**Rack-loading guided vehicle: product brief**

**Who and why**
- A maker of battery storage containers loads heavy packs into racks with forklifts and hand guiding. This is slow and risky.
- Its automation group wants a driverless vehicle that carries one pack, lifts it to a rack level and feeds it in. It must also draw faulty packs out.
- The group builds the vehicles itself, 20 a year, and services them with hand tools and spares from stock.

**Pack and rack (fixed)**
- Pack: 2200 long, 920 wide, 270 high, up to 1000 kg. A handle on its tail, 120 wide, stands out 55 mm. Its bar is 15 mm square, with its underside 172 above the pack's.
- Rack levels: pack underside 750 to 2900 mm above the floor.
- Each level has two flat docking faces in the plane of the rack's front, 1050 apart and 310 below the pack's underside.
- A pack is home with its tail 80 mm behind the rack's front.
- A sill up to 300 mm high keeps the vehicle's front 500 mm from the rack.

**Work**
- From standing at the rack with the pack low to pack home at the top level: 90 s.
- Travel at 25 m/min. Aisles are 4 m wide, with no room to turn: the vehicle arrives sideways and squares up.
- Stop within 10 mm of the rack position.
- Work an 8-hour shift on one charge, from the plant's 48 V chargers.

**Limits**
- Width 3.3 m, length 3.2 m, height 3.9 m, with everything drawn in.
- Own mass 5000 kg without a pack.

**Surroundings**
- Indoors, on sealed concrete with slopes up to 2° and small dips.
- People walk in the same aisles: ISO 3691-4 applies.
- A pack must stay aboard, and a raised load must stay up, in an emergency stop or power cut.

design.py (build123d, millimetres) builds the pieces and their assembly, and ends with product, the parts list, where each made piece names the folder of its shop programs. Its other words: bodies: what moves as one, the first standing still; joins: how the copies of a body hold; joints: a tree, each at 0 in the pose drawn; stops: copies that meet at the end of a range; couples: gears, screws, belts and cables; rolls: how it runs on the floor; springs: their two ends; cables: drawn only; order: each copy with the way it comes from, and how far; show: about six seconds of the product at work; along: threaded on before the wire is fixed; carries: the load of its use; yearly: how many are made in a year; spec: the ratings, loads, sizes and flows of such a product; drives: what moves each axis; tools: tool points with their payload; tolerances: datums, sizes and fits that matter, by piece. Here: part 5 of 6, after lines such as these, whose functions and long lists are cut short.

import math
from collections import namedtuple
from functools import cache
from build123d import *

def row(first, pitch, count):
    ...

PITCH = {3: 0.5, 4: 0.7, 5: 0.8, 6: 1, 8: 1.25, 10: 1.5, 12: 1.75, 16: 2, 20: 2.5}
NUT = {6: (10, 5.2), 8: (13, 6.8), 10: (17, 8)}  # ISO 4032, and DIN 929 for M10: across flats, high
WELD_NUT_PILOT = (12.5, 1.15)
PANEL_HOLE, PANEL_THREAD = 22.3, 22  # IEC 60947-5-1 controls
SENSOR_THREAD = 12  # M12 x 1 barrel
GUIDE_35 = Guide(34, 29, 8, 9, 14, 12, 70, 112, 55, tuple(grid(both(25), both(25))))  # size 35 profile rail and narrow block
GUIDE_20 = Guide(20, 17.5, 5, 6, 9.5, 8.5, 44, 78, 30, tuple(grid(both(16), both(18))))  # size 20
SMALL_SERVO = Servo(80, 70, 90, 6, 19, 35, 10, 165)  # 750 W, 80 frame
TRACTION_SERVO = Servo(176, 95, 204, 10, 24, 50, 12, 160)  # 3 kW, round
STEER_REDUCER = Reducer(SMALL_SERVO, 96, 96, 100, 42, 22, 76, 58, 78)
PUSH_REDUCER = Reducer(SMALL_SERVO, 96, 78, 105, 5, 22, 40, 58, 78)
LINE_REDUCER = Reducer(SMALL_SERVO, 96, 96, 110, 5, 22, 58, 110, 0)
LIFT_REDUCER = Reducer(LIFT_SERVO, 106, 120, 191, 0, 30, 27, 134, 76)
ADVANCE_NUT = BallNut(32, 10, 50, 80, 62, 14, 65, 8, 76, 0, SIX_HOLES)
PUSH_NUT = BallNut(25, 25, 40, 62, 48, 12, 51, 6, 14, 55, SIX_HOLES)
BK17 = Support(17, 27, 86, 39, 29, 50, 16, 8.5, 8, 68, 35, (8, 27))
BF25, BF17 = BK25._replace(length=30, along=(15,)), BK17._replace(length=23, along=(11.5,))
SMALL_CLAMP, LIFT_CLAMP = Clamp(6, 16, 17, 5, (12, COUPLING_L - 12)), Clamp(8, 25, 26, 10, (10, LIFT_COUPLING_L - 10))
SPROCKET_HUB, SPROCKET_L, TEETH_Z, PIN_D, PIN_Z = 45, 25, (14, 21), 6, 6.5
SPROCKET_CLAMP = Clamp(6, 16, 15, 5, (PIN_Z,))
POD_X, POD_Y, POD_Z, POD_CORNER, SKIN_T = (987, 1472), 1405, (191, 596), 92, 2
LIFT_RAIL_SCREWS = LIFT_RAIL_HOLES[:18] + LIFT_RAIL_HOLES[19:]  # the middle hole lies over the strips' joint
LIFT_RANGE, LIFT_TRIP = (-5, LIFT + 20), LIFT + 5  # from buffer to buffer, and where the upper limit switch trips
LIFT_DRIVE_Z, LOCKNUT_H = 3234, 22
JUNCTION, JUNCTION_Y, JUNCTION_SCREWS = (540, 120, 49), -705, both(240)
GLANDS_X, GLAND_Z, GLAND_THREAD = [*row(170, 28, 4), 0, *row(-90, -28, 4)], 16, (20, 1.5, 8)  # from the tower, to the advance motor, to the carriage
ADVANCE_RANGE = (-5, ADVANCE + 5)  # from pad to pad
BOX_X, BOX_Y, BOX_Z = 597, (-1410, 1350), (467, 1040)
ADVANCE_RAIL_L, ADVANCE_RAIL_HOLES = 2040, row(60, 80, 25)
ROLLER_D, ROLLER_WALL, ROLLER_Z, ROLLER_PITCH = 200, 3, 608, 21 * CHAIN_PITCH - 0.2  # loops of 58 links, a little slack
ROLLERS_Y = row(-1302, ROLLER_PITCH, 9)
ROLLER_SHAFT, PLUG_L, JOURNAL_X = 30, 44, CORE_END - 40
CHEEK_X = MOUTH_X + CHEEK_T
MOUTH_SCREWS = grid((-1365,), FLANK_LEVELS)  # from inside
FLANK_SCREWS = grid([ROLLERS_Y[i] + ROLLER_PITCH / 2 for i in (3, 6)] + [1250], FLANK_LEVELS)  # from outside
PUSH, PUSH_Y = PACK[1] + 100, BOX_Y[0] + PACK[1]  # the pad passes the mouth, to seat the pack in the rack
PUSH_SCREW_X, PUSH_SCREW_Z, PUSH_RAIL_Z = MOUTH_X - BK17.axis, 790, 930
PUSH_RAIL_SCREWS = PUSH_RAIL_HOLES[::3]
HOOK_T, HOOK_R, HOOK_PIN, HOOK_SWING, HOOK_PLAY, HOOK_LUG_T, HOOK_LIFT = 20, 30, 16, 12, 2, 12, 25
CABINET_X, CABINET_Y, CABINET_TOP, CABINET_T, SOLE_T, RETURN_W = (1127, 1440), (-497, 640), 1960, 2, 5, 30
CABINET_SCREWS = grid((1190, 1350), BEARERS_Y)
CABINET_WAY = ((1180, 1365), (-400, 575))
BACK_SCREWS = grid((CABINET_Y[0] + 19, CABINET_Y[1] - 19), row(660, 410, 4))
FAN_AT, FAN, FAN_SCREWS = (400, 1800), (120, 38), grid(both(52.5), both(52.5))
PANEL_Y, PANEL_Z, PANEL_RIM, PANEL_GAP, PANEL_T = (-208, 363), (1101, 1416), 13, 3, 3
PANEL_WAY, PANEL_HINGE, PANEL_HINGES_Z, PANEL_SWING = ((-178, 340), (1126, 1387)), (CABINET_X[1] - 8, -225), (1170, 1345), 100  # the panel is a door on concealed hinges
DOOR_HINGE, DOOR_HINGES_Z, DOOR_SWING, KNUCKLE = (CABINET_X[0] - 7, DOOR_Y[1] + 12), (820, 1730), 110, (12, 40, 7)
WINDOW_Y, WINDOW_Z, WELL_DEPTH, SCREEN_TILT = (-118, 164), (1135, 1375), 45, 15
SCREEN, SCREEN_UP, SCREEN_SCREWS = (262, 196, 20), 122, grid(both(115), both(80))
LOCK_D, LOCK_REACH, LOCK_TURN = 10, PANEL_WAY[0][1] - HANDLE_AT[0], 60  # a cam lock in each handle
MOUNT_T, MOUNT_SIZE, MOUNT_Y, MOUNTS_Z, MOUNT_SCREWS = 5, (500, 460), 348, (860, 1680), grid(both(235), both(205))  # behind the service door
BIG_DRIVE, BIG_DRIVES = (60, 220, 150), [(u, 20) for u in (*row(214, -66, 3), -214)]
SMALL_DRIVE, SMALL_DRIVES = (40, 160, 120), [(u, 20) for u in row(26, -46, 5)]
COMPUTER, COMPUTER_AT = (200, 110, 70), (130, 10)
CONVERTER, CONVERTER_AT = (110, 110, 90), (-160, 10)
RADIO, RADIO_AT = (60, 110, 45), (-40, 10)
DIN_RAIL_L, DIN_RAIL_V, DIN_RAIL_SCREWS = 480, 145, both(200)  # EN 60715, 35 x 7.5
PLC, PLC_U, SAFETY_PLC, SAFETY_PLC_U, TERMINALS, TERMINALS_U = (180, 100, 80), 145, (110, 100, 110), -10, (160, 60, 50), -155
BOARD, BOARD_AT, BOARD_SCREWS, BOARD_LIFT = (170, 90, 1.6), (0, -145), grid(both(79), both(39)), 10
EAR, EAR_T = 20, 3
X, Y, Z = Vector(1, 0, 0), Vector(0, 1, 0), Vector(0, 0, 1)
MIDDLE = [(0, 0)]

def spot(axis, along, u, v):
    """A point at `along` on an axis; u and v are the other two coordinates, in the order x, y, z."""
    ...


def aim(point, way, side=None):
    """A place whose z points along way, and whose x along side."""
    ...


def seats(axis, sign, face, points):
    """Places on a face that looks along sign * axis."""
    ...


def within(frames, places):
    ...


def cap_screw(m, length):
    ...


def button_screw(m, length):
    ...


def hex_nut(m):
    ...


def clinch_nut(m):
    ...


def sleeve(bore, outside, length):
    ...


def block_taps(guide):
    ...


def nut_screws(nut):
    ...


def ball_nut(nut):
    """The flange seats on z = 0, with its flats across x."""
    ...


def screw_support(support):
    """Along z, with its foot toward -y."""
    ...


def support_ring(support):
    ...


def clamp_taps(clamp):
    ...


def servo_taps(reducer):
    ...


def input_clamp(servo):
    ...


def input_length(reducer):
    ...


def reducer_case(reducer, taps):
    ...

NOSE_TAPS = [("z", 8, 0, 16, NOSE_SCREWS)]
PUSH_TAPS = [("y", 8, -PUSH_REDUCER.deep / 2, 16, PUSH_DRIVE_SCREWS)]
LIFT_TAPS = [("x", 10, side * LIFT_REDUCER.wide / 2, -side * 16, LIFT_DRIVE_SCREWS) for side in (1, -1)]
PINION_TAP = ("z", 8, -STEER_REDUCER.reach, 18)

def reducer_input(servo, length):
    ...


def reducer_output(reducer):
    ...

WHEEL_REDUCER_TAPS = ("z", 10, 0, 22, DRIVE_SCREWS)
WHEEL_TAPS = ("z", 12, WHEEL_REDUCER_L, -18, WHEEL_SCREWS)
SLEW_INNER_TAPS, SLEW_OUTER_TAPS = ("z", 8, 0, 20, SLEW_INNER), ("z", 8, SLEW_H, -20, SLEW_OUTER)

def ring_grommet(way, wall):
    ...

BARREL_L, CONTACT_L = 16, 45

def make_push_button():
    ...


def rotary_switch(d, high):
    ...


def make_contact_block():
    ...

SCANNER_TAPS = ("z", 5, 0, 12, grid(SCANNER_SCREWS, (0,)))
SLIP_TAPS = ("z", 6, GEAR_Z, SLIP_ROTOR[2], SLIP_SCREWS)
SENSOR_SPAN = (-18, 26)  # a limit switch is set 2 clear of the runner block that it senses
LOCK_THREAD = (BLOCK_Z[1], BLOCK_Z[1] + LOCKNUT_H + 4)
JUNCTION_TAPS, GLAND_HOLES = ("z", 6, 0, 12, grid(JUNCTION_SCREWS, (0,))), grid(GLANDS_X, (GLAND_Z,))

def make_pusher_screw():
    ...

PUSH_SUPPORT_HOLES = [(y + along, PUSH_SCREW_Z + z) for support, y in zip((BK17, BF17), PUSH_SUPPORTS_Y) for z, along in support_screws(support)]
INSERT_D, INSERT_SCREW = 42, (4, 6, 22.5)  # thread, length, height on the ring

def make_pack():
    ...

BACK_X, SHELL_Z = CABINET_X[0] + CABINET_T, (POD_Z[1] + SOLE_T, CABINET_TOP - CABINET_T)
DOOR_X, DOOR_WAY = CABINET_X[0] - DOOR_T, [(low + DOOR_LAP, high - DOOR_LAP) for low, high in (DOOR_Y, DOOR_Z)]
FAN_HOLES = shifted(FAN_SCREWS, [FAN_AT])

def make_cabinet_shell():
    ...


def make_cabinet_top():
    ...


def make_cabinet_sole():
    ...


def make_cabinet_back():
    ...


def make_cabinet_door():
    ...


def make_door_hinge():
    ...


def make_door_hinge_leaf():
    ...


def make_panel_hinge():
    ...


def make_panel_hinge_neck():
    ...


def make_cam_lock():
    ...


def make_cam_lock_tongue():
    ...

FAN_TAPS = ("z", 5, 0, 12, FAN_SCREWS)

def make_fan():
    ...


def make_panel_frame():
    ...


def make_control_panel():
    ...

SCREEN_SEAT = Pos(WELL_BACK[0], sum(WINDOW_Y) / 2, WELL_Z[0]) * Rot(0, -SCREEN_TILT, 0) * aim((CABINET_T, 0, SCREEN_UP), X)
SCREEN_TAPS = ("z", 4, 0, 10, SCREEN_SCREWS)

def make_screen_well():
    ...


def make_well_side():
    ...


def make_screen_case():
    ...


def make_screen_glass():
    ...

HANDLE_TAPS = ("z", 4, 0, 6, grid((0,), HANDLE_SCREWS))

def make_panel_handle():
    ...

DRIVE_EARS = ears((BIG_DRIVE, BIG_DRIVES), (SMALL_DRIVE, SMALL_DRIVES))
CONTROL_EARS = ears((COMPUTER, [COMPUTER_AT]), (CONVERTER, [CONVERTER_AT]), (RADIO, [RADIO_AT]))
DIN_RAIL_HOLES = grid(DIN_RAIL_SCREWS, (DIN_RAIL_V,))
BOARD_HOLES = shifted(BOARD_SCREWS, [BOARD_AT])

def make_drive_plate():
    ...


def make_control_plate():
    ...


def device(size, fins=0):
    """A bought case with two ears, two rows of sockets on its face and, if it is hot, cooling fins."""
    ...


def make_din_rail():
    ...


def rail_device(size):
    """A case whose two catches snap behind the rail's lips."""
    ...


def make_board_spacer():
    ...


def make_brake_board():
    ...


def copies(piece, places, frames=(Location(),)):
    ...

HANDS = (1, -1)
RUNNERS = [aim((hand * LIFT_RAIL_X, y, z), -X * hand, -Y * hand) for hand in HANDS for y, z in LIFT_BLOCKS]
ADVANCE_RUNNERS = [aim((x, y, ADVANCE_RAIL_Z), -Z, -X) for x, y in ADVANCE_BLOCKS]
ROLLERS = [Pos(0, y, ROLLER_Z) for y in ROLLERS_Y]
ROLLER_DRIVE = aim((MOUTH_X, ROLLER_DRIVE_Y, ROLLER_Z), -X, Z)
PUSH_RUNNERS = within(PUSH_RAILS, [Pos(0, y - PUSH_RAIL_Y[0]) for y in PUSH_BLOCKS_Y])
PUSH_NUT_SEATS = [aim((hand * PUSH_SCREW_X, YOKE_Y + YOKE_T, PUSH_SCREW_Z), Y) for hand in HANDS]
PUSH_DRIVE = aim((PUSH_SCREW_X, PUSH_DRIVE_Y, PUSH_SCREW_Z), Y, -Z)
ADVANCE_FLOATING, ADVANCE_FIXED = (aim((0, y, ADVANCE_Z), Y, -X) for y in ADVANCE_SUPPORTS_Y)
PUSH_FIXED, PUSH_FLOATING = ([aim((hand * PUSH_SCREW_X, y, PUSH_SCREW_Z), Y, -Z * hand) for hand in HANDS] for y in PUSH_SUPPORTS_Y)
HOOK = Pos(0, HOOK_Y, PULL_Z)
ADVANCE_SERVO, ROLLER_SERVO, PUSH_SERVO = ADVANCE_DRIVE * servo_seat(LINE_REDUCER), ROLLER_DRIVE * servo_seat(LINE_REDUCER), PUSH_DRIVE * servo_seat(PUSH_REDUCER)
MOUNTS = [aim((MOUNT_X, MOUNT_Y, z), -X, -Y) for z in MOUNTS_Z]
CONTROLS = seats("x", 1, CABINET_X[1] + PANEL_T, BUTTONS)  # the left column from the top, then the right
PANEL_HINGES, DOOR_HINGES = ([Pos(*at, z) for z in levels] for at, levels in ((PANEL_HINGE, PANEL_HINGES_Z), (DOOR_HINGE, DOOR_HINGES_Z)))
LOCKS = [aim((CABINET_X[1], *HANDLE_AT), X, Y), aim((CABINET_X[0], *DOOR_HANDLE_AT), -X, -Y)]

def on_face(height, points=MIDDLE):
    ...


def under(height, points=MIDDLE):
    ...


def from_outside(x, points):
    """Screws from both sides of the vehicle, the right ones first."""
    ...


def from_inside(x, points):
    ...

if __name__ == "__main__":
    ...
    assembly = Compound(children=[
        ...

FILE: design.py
        HOOK * aim((-22.5, 0, 0), X) * sleeve(0, HOOK_PIN, 45),  # Hook pin-1
        *copies(make_pusher_screw(), [Pos(hand * PUSH_SCREW_X, 0, PUSH_SCREW_Z) for hand in HANDS]),  # Pusher ball screw
        *copies(ball_nut(PUSH_NUT), PUSH_NUT_SEATS),  # Pusher ball nut
        *copies(cap_screw(6, 30), on_face(PUSH_NUT.thick, nut_screws(PUSH_NUT)), PUSH_NUT_SEATS),  # Pusher nut screw
        *copies(screw_support(BK17), PUSH_FIXED),  # Pusher fixed support
        *copies(support_ring(BK17), PUSH_FIXED),  # Pusher fixed support inner ring
        *copies(screw_support(BF17), PUSH_FLOATING),  # Pusher floating support
        *copies(support_ring(BF17), PUSH_FLOATING),  # Pusher floating support inner ring
        *copies(cap_screw(8, 65), from_inside(PUSH_SCREW_X - BK17.shoulder + BK17.sink, PUSH_SUPPORT_HOLES)),  # Pusher support screw
        *copies(hex_nut(8), from_outside(CHEEK_X, PUSH_SUPPORT_HOLES)),  # Pusher support nut
        PUSH_DRIVE * reducer_case(PUSH_REDUCER, PUSH_TAPS),  # Pusher reducer-1
        PUSH_DRIVE * reducer_output(PUSH_REDUCER),  # Pusher reducer output-1
        PUSH_SERVO * reducer_input(SMALL_SERVO, input_length(PUSH_REDUCER)),  # Pusher reducer input-1
        Pos(0, BOX_Y[0], ROLLER_Z + ROLLER_D / 2) * make_pack(),  # Pack-1

        Location() * make_cabinet_shell(),  # Cabinet shell-1
        Pos(0, 0, SHELL_Z[1]) * make_cabinet_top(),  # Cabinet top-1
        Pos(0, 0, POD_Z[1]) * make_cabinet_sole(),  # Cabinet sole-1
        *copies(cap_screw(12, 25), on_face(SHELL_Z[0], CABINET_SCREWS)),  # Cabinet screw
        Pos(CABINET_X[0], 0) * make_cabinet_back(),  # Cabinet back-1
        *copies(button_screw(5, 8), seats("x", -1, CABINET_X[0], BACK_SCREWS) + seats("x", -1, DOOR_X, FAN_HOLES)),  # Cabinet back screw
        Pos(DOOR_X, 0) * make_cabinet_door(),  # Cabinet door-1
        *copies(make_door_hinge(), DOOR_HINGES),  # Door hinge
        *copies(make_door_hinge_leaf(), DOOR_HINGES),  # Door hinge leaf
        *copies(clinch_nut(5), seats("x", 1, BACK_X + CABINET_T, BACK_SCREWS)),  # Cabinet back nut
        Pos(0, 0, SHELL_Z[0]) * ring_grommet(CABINET_WAY, SOLE_T + SKIN_T),  # Cabinet grommet-1
        aim((CABINET_X[0], *FAN_AT), X) * make_fan(),  # Fan-1
        Pos(CABINET_X[1], 0) * make_panel_frame(),  # Panel frame-1
        Pos(CABINET_X[1], 0) * make_control_panel(),  # Control panel-1
        *copies(make_panel_hinge(), PANEL_HINGES),  # Panel hinge
        *copies(make_panel_hinge_neck(), PANEL_HINGES),  # Panel hinge neck
        Location() * make_screen_well(),  # Screen well-1
        *copies(make_well_side(), [Pos(0, WINDOW_Y[0] - CABINET_T), Pos(0, WINDOW_Y[1])]),  # Well side
        SCREEN_SEAT * make_screen_case(),  # Touch screen-1
        SCREEN_SEAT * make_screen_glass(),  # Touch screen glass-1
        *copies(make_panel_handle(), on_face(PANEL_T), LOCKS),  # Panel handle
        *copies(make_cam_lock(), LOCKS),  # Cam lock
        *copies(make_cam_lock_tongue(), LOCKS),  # Cam lock tongue
        *copies(cap_screw(4, 10), under(-EAR_T, HANDLE_TAPS[4]), LOCKS),  # Handle screw
        *copies(cap_screw(4, 8), under(-CABINET_T, SCREEN_SCREWS), [SCREEN_SEAT]),  # Panel screw
        *copies(rotary_switch(32, 10), [CONTROLS[i] for i in (0, 2, 6)]),  # Selector switch
        *copies(rotary_switch(42, 18), [CONTROLS[i] for i in (3, 7)]),  # Key switch
        CONTROLS[1] * make_push_button(),  # Start button-1
        CONTROLS[4] * make_push_button(),  # Stop button-1
        CONTROLS[5] * make_push_button(),  # Reset button-1
        *copies(make_contact_block(), on_face(-PANEL_T), CONTROLS),  # Contact block
        MOUNTS[0] * make_drive_plate(),  # Drive plate-1
        MOUNTS[1] * make_control_plate(),  # Control plate-1
        *copies(button_screw(6, 12), on_face(0, MOUNT_SCREWS), MOUNTS),  # Mounting plate screw
        *copies(device(BIG_DRIVE, 8), on_face(0, BIG_DRIVES), MOUNTS[:1]),  # Large servo drive
        *copies(device(SMALL_DRIVE, 6), on_face(0, SMALL_DRIVES), MOUNTS[:1]),  # Small servo drive
        *copies(device(COMPUTER, 4), on_face(0, [COMPUTER_AT]), MOUNTS[1:]),  # Navigation computer
        *copies(device(CONVERTER, 6), on_face(0, [CONVERTER_AT]), MOUNTS[1:]),  # Converter
        *copies(device(RADIO), on_face(0, [RADIO_AT]), MOUNTS[1:]),  # Wireless client
        *copies(cap_screw(5, 8), within(MOUNTS[:1], on_face(EAR_T, DRIVE_EARS)) + within(MOUNTS[1:], on_face(EAR_T, CONTROL_EARS) + on_face(1, DIN_RAIL_HOLES))),  # Gear screw
        MOUNTS[1] * Pos(0, DIN_RAIL_V) * make_din_rail(),  # DIN rail-1
        MOUNTS[1] * Pos(PLC_U, DIN_RAIL_V) * rail_device(PLC),  # PLC-1
        MOUNTS[1] * Pos(SAFETY_PLC_U, DIN_RAIL_V) * rail_device(SAFETY_PLC),  # Safety controller-1
        MOUNTS[1] * Pos(TERMINALS_U, DIN_RAIL_V) * rail_device(TERMINALS),  # Terminal strip-1
        *copies(make_board_spacer(), on_face(0, BOARD_HOLES), MOUNTS[1:]),  # Board spacer
        MOUNTS[1] * Pos(*BOARD_AT, BOARD_LIFT) * make_brake_board(),  # Brake board-1
        *copies(cap_screw(3, 8), on_face(BOARD_LIFT + BOARD[2], BOARD_HOLES), MOUNTS[1:]),  # Board screw
    ])


# ================================================================ The product

ORANGE, GREY, CARRIAGE_GREY, DARK = "#d9922b paint", "#9c9c9c paint", "#7a7a7a paint", "#303030 paint"
MILD, STRUCTURAL, SHEET = "mild steel S235", "structural steel S355", "steel DC01"


def made(material, finish, *names):
    return {name: {"folder": name.lower().replace(" ", "_").replace("-", "_"), "material": material, "finish": finish} for name in names}


def standard(size, *names):
    return {name: {"bought": size} for name in names}


def female(axis, m, face, depth, points=MIDDLE, pitch=None):
    return [{"male": False, "d": m, "pitch": pitch or PITCH[m], "from": list(spot(axis, face, *p)), "to": list(spot(axis, face + depth, *p))} for p in points]


def male(d, pitch, low, high):
    return [{"male": True, "d": d, "pitch": pitch, "from": [0, 0, high], "to": [0, 0, low]}]


def bought(name, finish, grams, *threads, material="steel"):
    return {"bought": name, "finish": finish, "material": material, "grams": grams, **({"threads": sum(threads, [])} if threads else {})}


def unit(name, parts):
    """The parts of one bought unit: piece, then its finish, grams and threads."""
    return {piece: bought(name, *facts) for piece, facts in parts.items()}


def reducer_unit(stem, name, reducer, taps, grams, *output_threads):
    return unit(name, {stem: ("#8e8e8e paint", 0.83 * grams, *(female(*tap) for tap in (servo_taps(reducer), *taps))),
                       f"{stem} output": ("steel", 0.14 * grams, *output_threads), f"{stem} input": ("steel", 0.03 * grams, female(*clamp_taps(input_clamp(reducer.servo))))})


def control(name, colour, grams=40):
    return bought(name, f"{colour} plastic", grams, male(PANEL_THREAD, 1, -BARREL_L, 0), material="PA6")


def contact_block(name):
    return bought(name, "black plastic", 45, female("z", PANEL_THREAD, 0, -BARREL_L, pitch=1), material="PA6")


def electric(name, finish, grams, *threads):
    return bought(name, finish, grams, *threads, material="aluminium")


def edge_trim(size, grams):
    return bought(f"rubber grommet strip, {size}", "black rubber", grams, material="rubber EPDM")


RAIL_35, RAIL_20 = "profile rail size 35 with runner blocks", "profile rail size 20 with runner blocks"
BARREL_SENSOR = male(SENSOR_THREAD, 1, SENSOR_SPAN[0], 0)

PIECES = {
    **made(STRUCTURAL, ORANGE, "Deck floor", "Pod floor", "Deck strip", "Deck plate", "Pod inner wall", "Bulkhead", "Pod outer wall", "Drive bridge", "Caster bridge", "Screw hanger", "Hanger rib"),
    **made(MILD, ORANGE, "Deck tube", "Deck fascia", "Riser", "Outrigger", "Plinth", "Cabinet bearer", "Stop well", "Cabinet sole", "Panel frame", "Cover lug"),
    **made(SHEET, ORANGE, "Pod skin", "Right pod top", "Left pod top", "Right pod lining", "Left pod lining", "Stop frame", "Stop back",
           "Cabinet shell", "Cabinet top", "Cabinet back", "Control panel", "Screen well", "Well side", "Cabinet deck", "Cabinet door", "Battery lid"),
    **made(MILD, "#d8d8d8 paint", "Deck bar"),
    **made("aluminium 5754", ORANGE, "Cladding skirt", "Cladding panel", "Cladding boss", "Roof"),
    **made("aluminium 6063-T6", "black anodised", "Side edge carrier", "End edge carrier"),
    **made("acrylic", "#1b1b1b plastic", "Wheel window"),
    **made(STRUCTURAL, DARK, "Fork plate", "Fork leg", "Sprung plate", "Steering stop", "Caster disc", "Caster leg", "Caster axle", "Roller shaft", "Roller journal"),
    **made("ductile iron", "#4a4a4a paint", "Drive hub", "Caster hub"),
    **made("alloy steel 42CrMo4", "blackened steel", "Steering gear", "Steering pinion", "Guide pin"),
    **made("spring steel", "blackened steel", "Suspension spring"),
    **made(MILD, "blackened steel", "Pinion washer", "Bearing retainer", "End washer", "Guide pin washer", "Bearing cover", "Tensioner sleeve"),
    **made("steel C45", "blackened steel", "Bearing block", "Foot bearing housing", "Lift nut bracket", "Advance nut bracket", "Guide sleeve", "Stop sleeve"),
    **made(STRUCTURAL, GREY, "Tower foot", "Post", "Tower tie", "Tower head", "Switch bracket", "Cross beam", "Beam end", "Lift rail seat", "Chain guide"),
    **made(STRUCTURAL, CARRIAGE_GREY, "Cradle side", "Cradle tube", "Cradle plate", "Advance motor plate", "Stringer", "Right cheek", "Left cheek", "Rib", "Tail rib",
           "Left cradle side", "Advance rail seat", "Thrust plate", "Rod guide", "Hook lug", "Pull hook"),
    **made(MILD, CARRIAGE_GREY, "Tray post", "Tray", "Carriage bed", "Carriage lid", "Side guide", "Clamp bracket", "Mouth frame", "Rod eye", "Docking rod", "Docking ring", "Crossbar", "Carriage flank", "Spacer post",
           "Tail cover", "Pusher yoke", "Pusher sled", "Pusher arm", "Push plate", "Chain anchor", "Tensioner post"),
    **made("acetal (POM)", "black plastic", "Tensioner shoe"),
    **made(MILD, DARK, "Middle drum", "Side drum", "Drum disc"),
    **made("rubber NBR", "black rubber", "Push pad", "Stop pad"),
    **made(MILD, "zinc steel", "Rail stop", "Power plate", "Drive plate", "Control plate"),
    **made("FR4", "green", "Brake board"),

    # Screws are 10.9 (set screws 45H) and set with medium thread lock; on the running gear, where they turn or shake most, their names say so.
    **standard("ISO10642 M6x16", "Junction box screw"),
    **standard("ISO10642 M6x90", "Cladding screw"),
    **standard("ISO10642 M10x55", "Beam screw"),
    **standard("ISO10642 M12x100", "Deck bar screw"),
    **standard("ISO4762 M3x8", "Board screw"),
    **standard("ISO4762 M4x8", "Panel screw"),
    **standard("ISO4762 M4x10", "Handle screw"),
    **standard("ISO4762 M5x8", "Power gear screw", "Gear screw", "Camera screw"),
    **standard("ISO4762 M5x10", "Edge screw", "Device screw"),
    **standard("ISO4762 M5x12", "Clamping hub screw"),
    **standard("ISO4762 M5x16", "Pusher rail screw", "Pusher block screw"),
    **standard("ISO4762 M5x25", "Scanner screw"),
    **standard("ISO4762 M6x12", "Underside screw"),
    **standard("ISO4762 M6x16", "Coupling screw", "Sprocket clamp screw", "Torque arm screw"),
    **standard("ISO4762 M6x20", "Servo screw", "Bearing cover screw"),
    **standard("ISO4762 M6x30", "Cable clamp screw", "Slip ring screw", "Pusher nut screw"),
    **standard("ISO4762 M8x20", "Pinion screw, thread lock", "Retainer screw, thread lock", "Carriage reducer screw"),
    **standard("ISO4762 M8x25", "Lift motor screw", "Lift coupling screw", "Advance block screw"),
    **standard("ISO4762 M8x30", "Lift rail screw", "Lift block screw", "Advance reducer screw", "Advance nut screw"),
    **standard("ISO4762 M8x35", "Slewing bearing screw, thread lock", "Caster screw, thread lock"),
    **standard("ISO4762 M8x40", "Steering reducer screw", "Tensioner screw", "Advance rail screw"),
    **standard("ISO4762 M8x60", "Rail stop screw"),
    **standard("ISO4762 M8x65", "Fork screw, thread lock", "Pusher support screw"),
    **standard("ISO4762 M10x20", "Bay screw"),
    **standard("ISO4762 M10x25", "Rib screw", "Flange bearing screw"),
    **standard("ISO4762 M10x35", "Lift nut screw", "Lift reducer screw", "Sleeve screw, thread lock"),
    **standard("ISO4762 M10x45", "Advance bracket screw"),
    **standard("ISO4762 M10x55", "Traction motor screw, thread lock"),
    **standard("ISO4762 M10x70", "Advance support screw"),
    **standard("ISO4762 M12x25", "Axle screw, thread lock", "Guide pin screw, thread lock", "Cabinet screw"),
    **standard("ISO4762 M12x35", "Wheel screw, thread lock"),
    **standard("ISO4762 M12x40", "Bearing block screw", "Nut bracket screw", "Guide pin bolt, thread lock"),
    **standard("ISO4762 M12x55", "Foot bearing screw"),
    **standard("ISO4762 M16x45", "Tower screw"),
    **standard("ISO7380 M5x8", "Cabinet back screw"),
    **standard("ISO7380 M5x10", "Roof screw", "Battery lid screw"),
    **standard("ISO7380 M6x10", "Energy chain screw"),
    "Stop frame screw": {"bought": "ISO7380 M6x10", "finish": "zinc steel"},
    **standard("ISO7380 M6x12", "Cover screw", "Flank screw", "Tail screw", "Mounting plate screw"),
    **standard("ISO7380 M6x16", "Mouth screw"),
    **standard("ISO7380 M6x25", "Lug screw"),
    **standard("ISO4026 M4x6", "Bearing set screw"),
    **standard("ISO4026 M6x10", "Sprocket set screw"),
    **standard("ISO4032 M8", "Rail stop nut", "Pusher support nut", "Tensioner nut"),
    **standard("CLINCH M5", "Cabinet back nut"),
    **standard("CLINCH M6", "Stop frame nut"),
    **standard("ISO2338 10x40", "Tower dowel"),
    **standard("ISO2338 16x45", "Hook pin"),
    "Spring pin": bought("spring pin 6 x 45 to ISO 8752", "blackened steel", 6),
    "Weld nut": bought("weld nut M10 to DIN 929", CARRIAGE_GREY, 11, female("z", 10, -WELD_NUT_PILOT[1], WELD_NUT_PILOT[1] + NUT[10][1])),
    "Guide bush": bought("PTFE-lined wrapped bush 60 x 65 x 40", "bronze", 150),
    "Bulkhead grommet": edge_trim("open, 110 x 100", 30),
    "Tower grommet": edge_trim("280 x 80", 60),
    "Cabinet grommet": edge_trim("185 x 975", 150),
    "Bed grommet": edge_trim("round, 90", 15),
    "Cheek grommet": edge_trim("round, 30", 6),
    "Lift cable clamp": bought("four-way cable clamp for 4 x 11", "black plastic", 55, material="PP"),
    "Carriage cable clamp": bought("four-way cable clamp for 2 x 11 and 2 x 6", "black plastic", 60, material="PP"),
    "Lift energy chain": bought("energy chain 68 x 21, radius 100, 2000 long, with end links", "black plastic", 45, material="PA6-GF30"),
    "Advance energy chain": bought("energy chain 68 x 21, radius 100, 1000 long, with end links", "black plastic", 45, material="PA6-GF30"),
    "Nut buffer": bought("polyurethane ring buffer 74 x 52 x 80", "black rubber", 210, material="polyurethane"),
    "Board spacer": bought("hexagon spacer M3 x 10, male and female", "brass", 2, male(3, 0.5, -6, 0), female("z", 3, BOARD_LIFT, -7), material="brass"),
    "Locknut": bought("self-locking bearing locknut M40 x 1.5", "steel", 220, female("z", 40, 0, LOCKNUT_H, pitch=1.5)),
    "Buffer": bought("polyurethane buffer 80, 95 Shore A, with M10 stud", "black rubber", 400, male(10, 1.5, -12, 0), material="polyurethane"),
    "Drive tyre": bought("polyurethane tread 330 x 130, bonded to its centre", "#b9a45c plastic", 4600, material="polyurethane"),
    "Caster tyre": bought("polyurethane tread 330 x 70, bonded to its centre", "#b9a45c plastic", 2500, material="polyurethane"),
    "Lift coupling": bought("short jaw coupling 80 with keyed clamping hubs, 160 N m", DARK, 1400, female(*clamp_taps(LIFT_CLAMP))),
    "Coupling": bought("jaw coupling 50 with clamping hubs, 45 N m", "aluminium", 260, female(*clamp_taps(SMALL_CLAMP))),
    "Roller sprocket": bought("sprocket 08B-1, 16 teeth, bore 30", "blackened steel", 260),
    "Drive sprocket": bought("sprocket 08B-1, 16 teeth, bore 22 with keyway", "blackened steel", 320, female("y", PIN_D, SPROCKET_HUB / 2, (LINE_REDUCER.shaft - SPROCKET_HUB) / 2, [(0, PIN_Z)])),
    "Pusher sprocket": bought("sprocket 08B-1, 14 teeth, clamping hub, bore 17", "blackened steel", 290, female(*clamp_taps(SPROCKET_CLAMP))),
    "Roller chain": bought("roller chain 08B-1, 58 links", "blackened steel", 520),
    "Pusher chain": bought("roller chain 08B-1, 170 links", "blackened steel", 1510),
    "Panel handle": bought("bar handle 95 with brass inserts", "#9aa0ab plastic", 30, female(*HANDLE_TAPS), material="PA6"),
    "DIN rail": bought("top-hat rail 35 x 7.5", "zinc steel", 220),

    **unit("crossed roller slewing bearing 115 x 240 x 28, sealed", {"Slewing bearing inner ring": ("steel", 3000, female(*SLEW_INNER_TAPS)), "Slewing bearing outer ring": ("steel", 3800, female(*SLEW_OUTER_TAPS))}),
    **unit("double-row ball bearing 3208-2RS", {"Caster bearing inner ring": ("steel", 220), "Caster bearing outer ring": ("steel", 380)}),
    **unit("pair of angular contact bearings 7208, back to back", {"Top bearing inner ring": ("steel", 270), "Top bearing outer ring": ("steel", 470)}),
    **unit("ball bearing 6206-2RS", {"Foot bearing inner ring": ("steel", 70), "Foot bearing outer ring": ("steel", 130)}),
    **unit("flange bearing UFL006, set-screw locking", {"Flange bearing": ("zinc steel", 230), "Flange bearing inner ring": ("steel", 120, female("y", INSERT_SCREW[0], INSERT_D / 2, (ROLLER_SHAFT - INSERT_D) / 2, [(0, INSERT_SCREW[2])]))}),
    **unit("floating bearing unit BF25", {"Floating support": ("blackened steel", 1300), "Floating support inner ring": ("steel", 120)}),
    **unit("floating bearing unit BF17", {"Pusher floating support": ("blackened steel", 700), "Pusher floating support inner ring": ("steel", 60)}),
    **unit("fixed bearing unit BK25, with 7205 pair and locknut", {"Fixed support": ("blackened steel", 1900), "Fixed support inner ring": ("steel", 180)}),
    **unit("fixed bearing unit BK17, with 7203 pair and locknut", {"Pusher fixed support": ("blackened steel", 1100), "Pusher fixed support inner ring": ("steel", 90)}),
    **unit("slip ring 48 V, 4 x 100 A and 10 signal ways", {"Slip ring": ("aluminium", 1700), "Slip ring rotor": ("steel", 1300, female(*SLIP_TAPS))}),
    **unit("weld-on hinge 12 x 80 with stop", {"Door hinge": (ORANGE, 65), "Door hinge leaf": (ORANGE, 35)}),
    **unit("concealed weld-on swan-neck hinge", {"Panel hinge": (ORANGE, 28), "Panel hinge neck": (ORANGE, 190)}),
    **unit("cam lock with key", {"Cam lock": ("zinc steel", 35), "Cam lock tongue": ("zinc steel", 50)}),
    **unit(RAIL_35, {"Lift rail": ("#c4c4c4 zinc steel", 18500), "Advance rail": ("steel", 12900), "Guide block": ("steel", 1450, female(*block_taps(GUIDE_35)))}),
    **unit(RAIL_20, {"Pusher rail": ("steel", 5300), "Pusher guide block": ("steel", 300, female(*block_taps(GUIDE_20)))}),
    **unit("ball screw 50 x 20 with safety nut", {"Lift ball screw": ("steel", 40000, male(40, 1.5, *LOCK_THREAD)), "Lift ball nut": ("steel", 3600)}),
    **unit("ball screw 32 x 10", {"Advance ball screw": ("steel", 5000), "Advance ball nut": ("steel", 900)}),
    **unit("ball screw 25 x 25", {"Pusher ball screw": ("steel", 8600), "Pusher ball nut": ("steel", 550)}),
    **unit("servo motor 48 V 750 W 2.4 N m with 2.6 N m brake and absolute encoder", {"Servo motor": (DARK, 2700), "Servo rotor": ("steel", 1000)}),
    **unit("servo motor 48 V 2 kW 6.4 N m with 12 N m brake and absolute encoder", {"Lift motor": ("#8e8e8e paint", 8300), "Lift rotor": ("steel", 3000)}),
    **unit("servo motor 48 V 3 kW 19 N m with 32 N m brake and encoder", {"Traction motor": (DARK, 15000), "Traction rotor": ("steel", 6000)}),
    **unit("planetary wheel reducer 50:1 with taper roller bearings and lip seal", {"Wheel reducer": (DARK, 14000, female(*WHEEL_REDUCER_TAPS)), "Wheel reducer output": ("steel", 8000, female(*WHEEL_TAPS)), "Wheel reducer input": ("steel", 500, female(*clamp_taps(input_clamp(TRACTION_SERVO))))}),
    **reducer_unit("Steering reducer", "right-angle planetary reducer 60:1", STEER_REDUCER, NOSE_TAPS, 6500, female(*PINION_TAP)),
    **reducer_unit("Lift reducer", "right-angle planetary reducer 10:1, size 120", LIFT_REDUCER, LIFT_TAPS, 12000),
    **reducer_unit("Advance reducer", "planetary reducer 7:1", LINE_REDUCER, NOSE_TAPS, 3800),
    **reducer_unit("Roller reducer", "planetary reducer 100:1", LINE_REDUCER, NOSE_TAPS, 4600),
    **reducer_unit("Pusher reducer", "right-angle planetary reducer 20:1, size 80", PUSH_REDUCER, PUSH_TAPS, 5200),

    "Battery": bought("LiFePO4 battery 48 V 300 Ah with BMS protection, thermistors, fused service plug and switched charging port", "#2d3b55 paint", 170000),
    "Battery isolator": electric("battery isolator switch 48 V 250 A, lockable", "#d8382c plastic", 900),
    "Control fuse": electric("fuse 16 A 80 V in its holder", "black plastic", 120),
    "Corner box": electric("terminal box with six M12 sockets, 24 V", "black plastic", 200),
    "Main fuse": electric("fuse 250 A 80 V in its holder", "black plastic", 500),
    "Contactor": electric("DC contactor 48 V 250 A with precharge and mirror contact", "black plastic", 750),
    "Distribution block": electric("two-pole distribution block 48 V 250 A, each way fused", "grey plastic", 700),
    "Braking resistor": electric("braking resistor 1 ohm 500 W with chopper", "aluminium", 1600),
    "Charge contacts": electric("charging contacts 48 V 100 A", "black plastic", 1500),
    "Code camera": electric("floor code camera 24 V with ring light", "black plastic", 300),
    "Laser scanner": electric("safety laser scanner 24 V, 270 degrees", "black plastic", 280, female(*SCANNER_TAPS)),
    "Area scanner": electric("safety laser scanner 24 V, 270 degrees, with flange", "black plastic", 300),
    "Docking camera": electric("docking camera 24 V", "black plastic", 120),
    "Side safety edge": bought("safety edge 2780, normally closed", "#2a2a2a rubber", 1700, material="rubber EPDM"),
    "End safety edge": bought("safety edge 2930, normally closed", "#2a2a2a rubber", 1800, material="rubber EPDM"),
    "Lift limit switch": electric("inductive limit switch M12, 24 V", "steel", 40, BARREL_SENSOR),
    "Pack sensor": electric("photoelectric sensor M12, 24 V", "steel", 40, BARREL_SENSOR),
    "Junction box": electric("terminal box with I/O module, 24 V", "#6f6f6f paint", 2800, female(*JUNCTION_TAPS), female("y", GLAND_THREAD[0], JUNCTION[1] / 2, -GLAND_THREAD[2], GLAND_HOLES, GLAND_THREAD[1])),
    "Cable gland": bought("cable gland M20 x 1.5", "black plastic", 9, male(*GLAND_THREAD[:2], -GLAND_THREAD[2], 0), material="PA6"),
    "Emergency stop button": control("emergency stop button, 22 mm", "#d8382c", 60),
    "Stop contact block": contact_block("contact block, two normally closed, 24 V 6 A"),
    "Lamp base": control("warning lamp 24 V 3 W", "black", 110),
    "Lamp lens": bought("warning lamp 24 V 3 W", "#e00d14 plastic", 50, material="PC"),
    "Lamp socket": contact_block("lamp socket with terminals, 24 V"),
    "Selector switch": control("selector switch, 22 mm", "black"),
    "Key switch": control("key switch, 22 mm", "black", 70),
    "Start button": control("push button, 22 mm, green", "#1f8a35"),
    "Stop button": control("stop button, 22 mm, red", "#e8141c"),
    "Reset button": control("push button, 22 mm, yellow", "#e3cf2c"),
    "Contact block": contact_block("contact block 24 V 6 A"),
    "Touch screen": electric("touch screen 10 inch, 24 V 10 W", "#70727a plastic", 1000, female(*SCREEN_TAPS)),
    "Touch screen glass": bought("touch screen 10 inch, 24 V 10 W", "#27303c plastic", 150, material="glass"),
    "Fan": electric("fan 24 V 5 W", "black plastic", 280, female(*FAN_TAPS)),
    "Large servo drive": electric("servo drive 48 V 80 A, 200 A peak, with safe torque off", "#3a3d42 paint", 2200),
    "Small servo drive": electric("servo drive 48 V 20 A, 60 A peak, with safe torque off", "#3a3d42 paint", 800),
    "Navigation computer": electric("navigation computer 24 V 30 W", "aluminium", 1400),
    "Converter": electric("DC converter 48 V to 24 V 20 A, with remote on", "aluminium", 1100),
    "Wireless client": electric("wireless client 24 V 5 W", "#2c4f86 plastic", 350),
    "PLC": bought("PLC with EtherCAT master, 24 V", "grey plastic", 650, material="PC"),
    "Safety controller": bought("safety controller, two channels, 24 V", "yellow plastic", 500, material="PC"),
    "Terminal strip": bought("fused terminal strip 24 V 20 A", "grey plastic", 400, material="PA6"),
    "Pack": {**bought("energy storage battery pack, 2200 long, with pull handle", "#8a8a8a paint", 690000), "prop": True},
}


def n(piece, *numbers):
    return [f"{piece}-{i}" for i in numbers]


def share(k, *items):
    """The k-th share, from 0, of each piece: a name for one copy, or (name, count)."""
    return [f"{name}-{k * count + i + 1}" for name, count in ((item, 1) if isinstance(item, str) else item for item in items) for i in range(count)]


def every(*items):
    return share(0, *items)


def small_servo(k):
    return share(k, "Servo motor", ("Servo screw", 4))


TWO, SIDE = range(2), ("right", "left")
ROWS = range(len(ROLLERS_Y))
ADVANCE_K, ROLLER_K, PUSH_K, TRACTION_K, LIFT_K = 2, 3, 4, 5, 7  # the motors in turn: five small ones, two for traction, two for the lift
RAIL_SCREWS = len(LIFT_RAIL_SCREWS)
SLEEVES, CRADLE_SIDES = (every(("Stop sleeve", 2)), every(("Guide sleeve", 2))), every("Cradle side", "Left cradle side")


def row_sprockets(i):
    """The numbers of a roller's sprockets: right, then left."""
    return [i + 1] + ([len(ROWS) + i] if i else [])


def cheek_posts(k):
    return n("Spacer post", *row(2 * len(MOUTH_SCREWS) + k * len(FLANK_SCREWS) + 1, 1, len(FLANK_SCREWS)))


BODIES = {"frame": []}
for k in TWO:
    BODIES |= {
        f"{SIDE[k]} sprung plate": share(k, "Sprung plate", ("Steering stop", 2), ("Sleeve screw, thread lock", 12), ("Guide bush", 4), "Slewing bearing outer ring", ("Slewing bearing screw, thread lock", 6),
                                         "Steering reducer", ("Steering reducer screw", 4), "Slip ring", "Torque arm screw") + SLEEVES[k] + small_servo(k),
        f"{SIDE[k]} fork": share(k, "Fork plate", "Fork leg", "Steering gear", ("Fork screw, thread lock", 6), "Slewing bearing inner ring", "Wheel reducer", "Traction motor", ("Traction motor screw, thread lock", 6), "Slip ring rotor", ("Slip ring screw", 2)),
        f"{SIDE[k]} wheel": share(k, "Wheel reducer output", "Drive hub", "Drive tyre", ("Wheel screw, thread lock", 8)),
        f"{SIDE[k]} traction rotor": share(k, "Traction rotor", "Wheel reducer input") + share(TRACTION_K + k, "Clamping hub screw"),
        f"{SIDE[k]} pinion": share(k, "Steering reducer output", "Steering pinion", "Pinion washer", "Pinion screw, thread lock"),
        f"{SIDE[k]} steering rotor": share(k, "Servo rotor", "Steering reducer input", "Clamping hub screw"),
        f"{SIDE[k]} caster": share(k + 2, "Slewing bearing inner ring") + share(k, "Caster disc", ("Caster screw, thread lock", 6), "Caster leg", "Caster axle", ("Caster bearing inner ring", 2), ("End washer", 2), ("Axle screw, thread lock", 2)),
        **{f"caster wheel {j + 1}": share(j, "Caster hub", "Caster tyre", "Caster bearing outer ring", "Bearing retainer", ("Retainer screw, thread lock", 4)) for j in (2 * k, 2 * k + 1)},
        f"{SIDE[k]} lift screw": share(k, "Lift ball screw", "Foot bearing inner ring", "Top bearing inner ring", "Locknut", "Lift coupling", ("Lift coupling screw", 2), "Lift reducer output"),
        f"{SIDE[k]} lift rotor": share(k, "Lift rotor", "Lift reducer input") + share(LIFT_K + k, "Clamping hub screw"),
        f"{SIDE[k]} pusher screw": share(k, "Pusher ball screw", "Pusher sprocket", "Sprocket clamp screw", "Pusher floating support inner ring", "Pusher fixed support inner ring"),
    }
BODIES["right pusher screw"] += share(1, "Coupling", ("Coupling screw", 2)) + ["Pusher reducer output-1"]
BODIES |= {
    "cradle": every(("Cradle tube", 2), "Cradle plate", "Advance motor plate", ("Tray post", 4), "Tray", "Junction box", ("Cable gland", 9), ("Junction box screw", 2), ("Guide block", 12), ("Lift block screw", 32),
                    ("Lift nut bracket", 2), ("Nut bracket screw", 8), ("Lift ball nut", 2), ("Lift nut screw", 16), ("Nut buffer", 2), ("Advance block screw", 16), ("Rod guide", 2), ("Stop pad", 4), "Advance reducer",
                    ("Advance reducer screw", 4), "Floating support", "Fixed support", ("Advance support screw", 6), "Carriage cable clamp", "Clamp bracket", "Advance energy chain")
    + CRADLE_SIDES + share(1, "Lift cable clamp", "Lift energy chain") + n("Cable clamp screw", 3, 4, 5, 6) + n("Energy chain screw", 3, 4, 5, 6) + small_servo(ADVANCE_K),
    "advance screw": every("Advance ball screw", "Floating support inner ring", "Fixed support inner ring", "Coupling", ("Coupling screw", 2), "Advance reducer output"),
    "advance rotor": share(ADVANCE_K, "Servo rotor", "Clamping hub screw") + every("Advance reducer input"),
    "carriage": every("Carriage bed", "Carriage lid", ("Rib", 10), ("Tail rib", 2), "Mouth frame", ("Stringer", 2), ("Advance rail", 2), ("Advance rail screw", 2 * len(ADVANCE_RAIL_HOLES)), ("Rod eye", 6),
                      ("Advance rail seat", 2), "Thrust plate", "Chain anchor", "Docking camera", ("Camera screw", 2), "Tensioner post", "Tensioner shoe", "Tensioner sleeve", "Tensioner screw", "Tensioner nut",
                      ("Docking rod", 2), ("Docking ring", 2), "Crossbar", "Right cheek", "Left cheek", ("Rib screw", 24), ("Carriage flank", 2), ("Spacer post", 16), ("Flank screw", 12), "Tail cover", ("Tail screw", 6),
                      ("Mouth screw", 4), ("Side guide", 2), ("Weld nut", 36), ("Rail stop nut", 4), "Bed grommet", "Cheek grommet",
                      ("Flange bearing", 18), ("Flange bearing screw", 36), ("Roller chain", 9), "Pusher chain", "Roller reducer", "Pusher reducer", ("Carriage reducer screw", 8), ("Pack sensor", 2), ("Pusher rail", 2),
                      ("Pusher rail screw", 2 * len(PUSH_RAIL_SCREWS)), ("Pusher floating support", 2), ("Pusher fixed support", 2), ("Pusher support screw", 12), ("Pusher support nut", 12),
                      "Advance ball nut", "Advance nut bracket", ("Advance nut screw", 6), ("Advance bracket screw", 4))
    + n("Rail stop", 5, 6) + n("Rail stop screw", 9, 10, 11, 12) + share(1, "Carriage cable clamp", "Advance energy chain") + share(3, ("Cable clamp screw", 2), ("Energy chain screw", 2))
    + small_servo(ROLLER_K) + small_servo(PUSH_K),
    **{f"roller {i + 1}": share(i, "Roller shaft", "Middle drum", ("Side drum", 2), ("Drum disc", 6)) + n("Flange bearing inner ring", i + 1, i + 10) + n("Bearing set screw", i + 1, i + 10)
       + n("Roller journal", i + 1, i + 10) + n("Roller sprocket", *row_sprockets(i)) + n("Spring pin", *row_sprockets(i)) for i in ROWS},
    "roller drive": every("Roller reducer output", "Drive sprocket", "Sprocket set screw"),
    "roller rotor": share(ROLLER_K, "Servo rotor", "Clamping hub screw") + every("Roller reducer input"),
    "pusher": every("Pusher yoke", ("Pusher sled", 2), ("Pusher arm", 2), "Push plate", "Push pad", ("Pusher guide block", 4), ("Pusher block screw", 16), ("Pusher ball nut", 2), ("Pusher nut screw", 12), ("Hook lug", 2), "Hook pin"),
    "hook": ["Pull hook-1"],
    "pusher rotor": share(PUSH_K, "Servo rotor", "Clamping hub screw") + every("Pusher reducer input"),
    "pack": ["Pack-1"],
    "panel": every("Control panel", ("Panel hinge neck", 2), "Screen well", ("Well side", 2), "Touch screen", "Touch screen glass", ("Panel screw", 4), "Panel handle", "Cam lock", ("Handle screw", 2),
                   ("Selector switch", 3), ("Key switch", 2), "Start button", "Stop button", "Reset button", ("Contact block", 8)),
    "door": every("Cabinet door", ("Door hinge leaf", 2), "Fan") + share(2, ("Cabinet back screw", 4)) + share(1, "Panel handle", "Cam lock", ("Handle screw", 2)),
    "panel lock": ["Cam lock tongue-1"],
    "door lock": ["Cam lock tongue-2"],
}


def joined(kind, to, others):
    return [[other, to, kind] for other in others]


def paired(kind, firsts, seconds):
    return [[a, b, kind] for a, b in zip(firsts, seconds)]


# Welds are MAG fillets, or MIG on aluminium, stitched on sheet; studs and nuts are arc- and projection-welded.
JOINS = [
    *joined("weld", "Deck floor-1", every(("Pod floor", 2), ("Deck tube", 8), ("Deck strip", 2), ("Deck fascia", 2))),
    *joined("weld", "Deck plate-1", every(("Deck strip", 2), ("Deck fascia", 2), ("Riser", 2))),
    *joined("weld", "Deck plate-1", every(("Deck tube", 8))),  # plug welds, ground flush, whose holes aren't drawn
    *joined("weld", "Pod inner wall-1", every(("Cabinet bearer", 2))),
    *joined("weld", "Pod outer wall-1", every(("Cabinet bearer", 2))),
    *paired("snap", every(("Side safety edge", 2), ("End safety edge", 2)), every(("Side edge carrier", 2), ("End edge carrier", 2))),
    *paired("weld", every(("Stop well", 4)), every(("Stop frame", 4))),
    *paired("weld", every(("Stop back", 4)), every(("Stop well", 4))),
    *paired("press", every(("Guide bush", 8)), [name for name in SLEEVES[0] + SLEEVES[1] for _ in TWO]),
    *paired("snap", every(("Bulkhead grommet", 8), "Tower grommet", "Cabinet grommet", "Bed grommet", "Cheek grommet"), every(("Bulkhead", 8), "Right pod lining", "Cabinet deck", "Carriage bed", "Right cheek")),
    *joined("weld", "Chain guide-1", every(("Tower tie", 2))),
    *paired("weld", every("Clamp bracket", "Chain anchor", "Tensioner post"), every("Cradle side", "Carriage bed", "Carriage lid")),
    *paired("weld", every(("Lift rail seat", 8), ("Advance rail seat", 2)), n("Post", 1, 1, 2, 2, 3, 3, 4, 4) + every(("Stringer", 2))),
    *joined("weld", "Right pod top-1", every("Pod skin", ("Cover lug", 2))),
    ["Cabinet deck-1", "Right pod lining-1", "weld"],
    *joined("weld", "Left pod top-1", share(1, "Pod skin", ("Cover lug", 2))),
    *joined("press", "Cabinet shell-1", every(("Cabinet back nut", 8))),
    *paired("glue", every(("Drive tyre", 2), ("Caster tyre", 4)), every(("Drive hub", 2), ("Caster hub", 4))),  # a wheel coater casts the tread onto the primed centre
    *paired("clamp", every(("Servo rotor", 5), ("Traction rotor", 2), ("Lift rotor", 2)),
            every(("Steering reducer input", 2), "Advance reducer input", "Roller reducer input", "Pusher reducer input", ("Wheel reducer input", 2), ("Lift reducer input", 2))),
    *paired("weld", every(("Beam end", 6)), every(("Cross beam", 3)) * 2),
    *paired("weld", every(("Switch bracket", 2)), n("Post", 2, 2)),
    *joined("weld", "Cradle plate-1", CRADLE_SIDES + every(("Cradle tube", 2), "Advance motor plate", ("Rod guide", 2))),
    *(join for side in CRADLE_SIDES for join in joined("weld", side, every(("Cradle tube", 2)))),
    *paired("glue", every(("Stop pad", 4), ("Nut buffer", 2)), n("Rod guide", 1, 1, 2, 2) + every(("Lift ball nut", 2))),
    *paired("weld", every(("Tray post", 4)), n("Cradle tube", 1, 2, 1, 2)),
    *joined("weld", "Tray-1", every(("Tray post", 4))),
    *joined("clamp", "Coupling-1", every("Advance ball screw", "Advance reducer output")),
    *joined("clamp", "Coupling-2", every("Pusher ball screw", "Pusher reducer output")),
    *joined("press", "Advance ball screw-1", every("Floating support inner ring", "Fixed support inner ring")),
    *joined("weld", "Carriage bed-1", every(("Rib", 5), "Tail rib", "Mouth frame", ("Stringer", 2), ("Rod eye", 6), "Thrust plate")),
    *joined("weld", "Thrust plate-1", every(("Stringer", 2))),
    *joined("weld", "Carriage lid-1", share(1, ("Rib", 5), "Tail rib")),
    *joined("weld", "Crossbar-1", every(("Docking ring", 2))),
    *paired("weld", every(("Docking rod", 2)), every(("Docking ring", 2))),
    *paired("press", every(("Spring pin", 17)), every(("Roller sprocket", 17))),  # the pins are drawn as squeezed in their holes
    *joined("weld", "Pusher yoke-1", every(("Pusher sled", 2), ("Pusher arm", 2), ("Hook lug", 2))),
    *joined("press", "Hook pin-1", every(("Hook lug", 2))),
    *joined("weld", "Push plate-1", every(("Pusher arm", 2))),
    ["Push pad-1", "Push plate-1", "glue"],
    *joined("weld", "Cabinet shell-1", every("Cabinet top", "Cabinet sole", "Panel frame", ("Panel hinge", 2)) + share(2, ("Spacer post", 8))),
    *joined("weld", "Control panel-1", every(("Panel hinge neck", 2), "Screen well", ("Well side", 2))),
    *joined("weld", "Cabinet back-1", every(("Door hinge", 2))),
    *joined("weld", "Cabinet door-1", every(("Door hinge leaf", 2))),
    *joined("snap", "DIN rail-1", every("PLC", "Safety controller", "Terminal strip")),
]
for k in TWO:
    one = k + 1
    JOINS += [
        *joined("weld", f"Pod floor-{one}", share(k, ("Outrigger", 4), "Pod inner wall", ("Bulkhead", 4), "Pod outer wall", ("Plinth", 2))),
        *joined("weld", f"Pod inner wall-{one}", share(k, ("Bulkhead", 4), "Drive bridge", "Caster bridge")),
        *paired("weld", share(k, ("Bulkhead", 4)), n("Drive bridge", one, one) + n("Caster bridge", one, one)),
        *(join for wall in share(k, "Deck strip", "Pod inner wall") for join in joined("weld", wall, share(k, ("Outrigger", 4)))),
        *joined("weld", f"Pod outer wall-{one}", share(k, ("Bulkhead", 4))[1:3]),
        *joined("press", f"Pod skin-{one}", share(k, ("Stop frame nut", 8))),
        *joined("glue", f"Pod skin-{one}", share(k, ("Wheel window", 2))),  # with acrylic foam tape, whose 1 mm isn't drawn
        [f"Fork leg-{one}", f"Fork plate-{one}", "weld"],
        *joined("weld", f"Sprung plate-{one}", share(k, ("Steering stop", 2))),
        *joined("weld", f"Caster leg-{one}", share(k, "Caster disc", "Caster axle")),
        *joined("weld", f"Tower foot-{one}", share(k, ("Post", 2))),
        *(join for post_name in share(k, ("Post", 2)) for join in joined("weld", post_name, share(k, ("Tower tie", 2), "Tower head"))),
        *joined("weld", f"Tower head-{one}", share(k, "Screw hanger", "Hanger rib")),
        [f"Hanger rib-{one}", f"Screw hanger-{one}", "weld"],
        *joined("press", f"Deck bar-{one}", share(k, ("Tower dowel", 2))),
        *joined("press", f"Lift ball screw-{one}", share(k, "Foot bearing inner ring")),
        *joined("press", f"Pusher ball screw-{one}", share(k, "Pusher floating support inner ring", "Pusher fixed support inner ring")),
        [f"Pusher sprocket-{one}", f"Pusher ball screw-{one}", "clamp"],
        *joined("weld", f"Docking rod-{one}", share(k, ("Rod eye", 3))),
        *joined("clamp", f"Lift coupling-{one}", share(k, "Lift ball screw", "Lift reducer output")),
        *paired("weld", share(k, ("Cladding boss", 14)), share(k, "Cladding skirt") * 2 + [panel for panel in share(k, ("Cladding panel", 3)) for _ in range(4)]),
        *joined("weld", f"Carriage flank-{one}", share(k, ("Spacer post", 2))),
        *joined("weld", f"{SIDE[k].title()} cheek-1", share(k, "Side guide", ("Weld nut", 18)) + cheek_posts(k)),
    ]
for i in ROWS:
    JOINS += [
        # A side drum's inner disc can't be reached once it is on: it is welded into its drum, and only bears on the shaft
        *joined("weld", f"Roller shaft-{i + 1}", n("Drum disc", *(6 * i + j for j in (1, 3, 4, 6))) + n("Roller journal", i + 1, i + 10)),
        *paired("weld", share(i, ("Drum disc", 6)), [name for name in (f"Side drum-{2 * i + 1}", f"Middle drum-{i + 1}", f"Side drum-{2 * i + 2}") for _ in TWO]),
    ]


def joint(name, kind, on, place, axis=None, moves=None, **more):
    """A joint at a place's origin, along its z unless an axis is given."""
    return {"name": name, "type": kind, "on": on, "moves": moves or name, "at": list(place.position), "axis": list(axis or Plane(place).z_dir), **more}


def geared(rotor, output, ratio, stem, number=1):
    return {"follows": rotor, "drive": output, "ratio": ratio, "between": [f"{stem} input-{number}", f"{stem} output-{number}"], "unit": True}


def screwed(screw, slide, nut, stem, number=1):
    return {"follows": screw, "drive": slide, "ratio": -360 / nut.lead, "between": [f"{stem} ball screw-{number}", f"{stem} ball nut-{number}"], "unit": True}


def drive(name, by, rated, peak, speed):
    return {"joint": name, "by": by, "rated": rated, "peak": peak, "speed": speed, "brake": True}


JOINTS = [
    joint("lift", "slide", "frame", RUNNERS[0], Z, "cradle", range=list(LIFT_RANGE)),
    joint("advance", "slide", "cradle", ADVANCE_RUNNERS[0], -Y, "carriage", range=list(ADVANCE_RANGE)),
    joint("advance screw", "hinge", "cradle", ADVANCE_FIXED, -Y),
    joint("advance rotor", "hinge", "cradle", ADVANCE_SERVO, -Y),
    joint("rollers", "hinge", "carriage", ROLLER_DRIVE, X, "roller drive"),
    joint("roller rotor", "hinge", "carriage", ROLLER_SERVO, X),
    *(joint(f"roller {i + 1}", "hinge", "carriage", ROLLERS[i], X) for i in ROWS),
    joint("pusher", "slide", "carriage", PUSH_RUNNERS[0], -Y, range=[0, PUSH]),
    joint("pusher rotor", "hinge", "carriage", PUSH_SERVO),
    joint("hook", "hinge", "pusher", HOOK, -X, range=[0, HOOK_SWING], holds_by="load"),
    joint("pack", "slide", "carriage", Pos(0, 0, ROLLER_Z + ROLLER_D / 2), -Y, range=[0, PUSH], loose=True, after={"hook": HOOK_SWING}),  # it lies on the rollers, between the side guides
    joint("panel", "hinge", "frame", PANEL_HINGES[0], -Z, range=[0, PANEL_SWING], after={"panel lock": LOCK_TURN}),
    joint("door", "hinge", "frame", DOOR_HINGES[0], -Z, range=[0, DOOR_SWING], after={"door lock": LOCK_TURN}),
    *(joint(f"{name} lock", "hinge", name, LOCKS[k], range=[0, LOCK_TURN], holds_by=share(k, "Cam lock", "Cam lock tongue")) for k, name in enumerate(("panel", "door"))),
]
COUPLES = [
    screwed("advance screw", "advance", ADVANCE_NUT, "Advance"),
    geared("advance rotor", "advance screw", 7, "Advance reducer"),
    geared("roller rotor", "rollers", 100, "Roller reducer"),
    {"follows": "roller 9", "drive": "rollers", "between": ["Roller sprocket-9", "Drive sprocket-1"], "belt": "Roller chain-9", "ratio": 1},
    *({"follows": f"roller {i + 1}", "drive": f"roller {i + 2}", "between": n("Roller sprocket", row_sprockets(i)[i % 2], row_sprockets(i + 1)[i % 2]), "belt": f"Roller chain-{i + 1}", "ratio": 1} for i in ROWS[-2::-1]),
    screwed("right pusher screw", "pusher", PUSH_NUT, "Pusher"),
    {"follows": "left pusher screw", "drive": "right pusher screw", "between": n("Pusher sprocket", 2, 1), "belt": "Pusher chain-1", "ratio": 1},
    geared("pusher rotor", "right pusher screw", 20, "Pusher reducer"),
]
STOPS_MET = [
    {"joint": "lift", "at": LIFT_RANGE[0], "between": ["Cradle side-1", "Buffer-2"]},
    {"joint": "lift", "at": LIFT_RANGE[1], "between": ["Nut buffer-1", "Bearing block-1"]},
    {"joint": "advance", "at": ADVANCE_RANGE[0], "between": ["Rod eye-2", "Stop pad-1"]},
    {"joint": "advance", "at": ADVANCE_RANGE[1], "between": ["Rod eye-3", "Stop pad-2"]},
    {"joint": "pusher", "at": 0, "between": ["Pusher sled-1", "Rail stop-5"]},
    {"joint": "pusher", "at": PUSH, "between": ["Pusher yoke-1", "Pusher fixed support-1"]},
    *({"joint": "hook", "at": at, "between": ["Pull hook-1", "Pusher yoke-1"]} for at in (0, HOOK_SWING)),
    {"joint": "panel", "at": 0, "between": ["Control panel-1", "Cabinet shell-1"]},
    {"joint": "panel", "at": PANEL_SWING, "between": ["Panel hinge neck-1", "Cabinet shell-1"]},
    {"joint": "door", "at": 0, "between": ["Cabinet door-1", "Cabinet back-1"]},
    {"joint": "door", "at": DOOR_SWING, "between": ["Cabinet door-1", "Door hinge-1"]},
]
MOTORS = [
    drive("lift", every("Lift motor", "Lift rotor"), 32500, 65000, 100),  # the sum of both towers' motors, which run in step; only the right one is named
    drive("advance", share(ADVANCE_K, "Servo motor", "Servo rotor"), 8400, 12000, 70),
    drive("rollers", share(ROLLER_K, "Servo motor", "Servo rotor"), 100, 200, 60),  # the current is limited to the reducer's rating
    drive("pusher", share(PUSH_K, "Servo motor", "Servo rotor"), 8000, 10000, 60),  # its peak is limited to what the coupling bears
]
SPRINGS = []
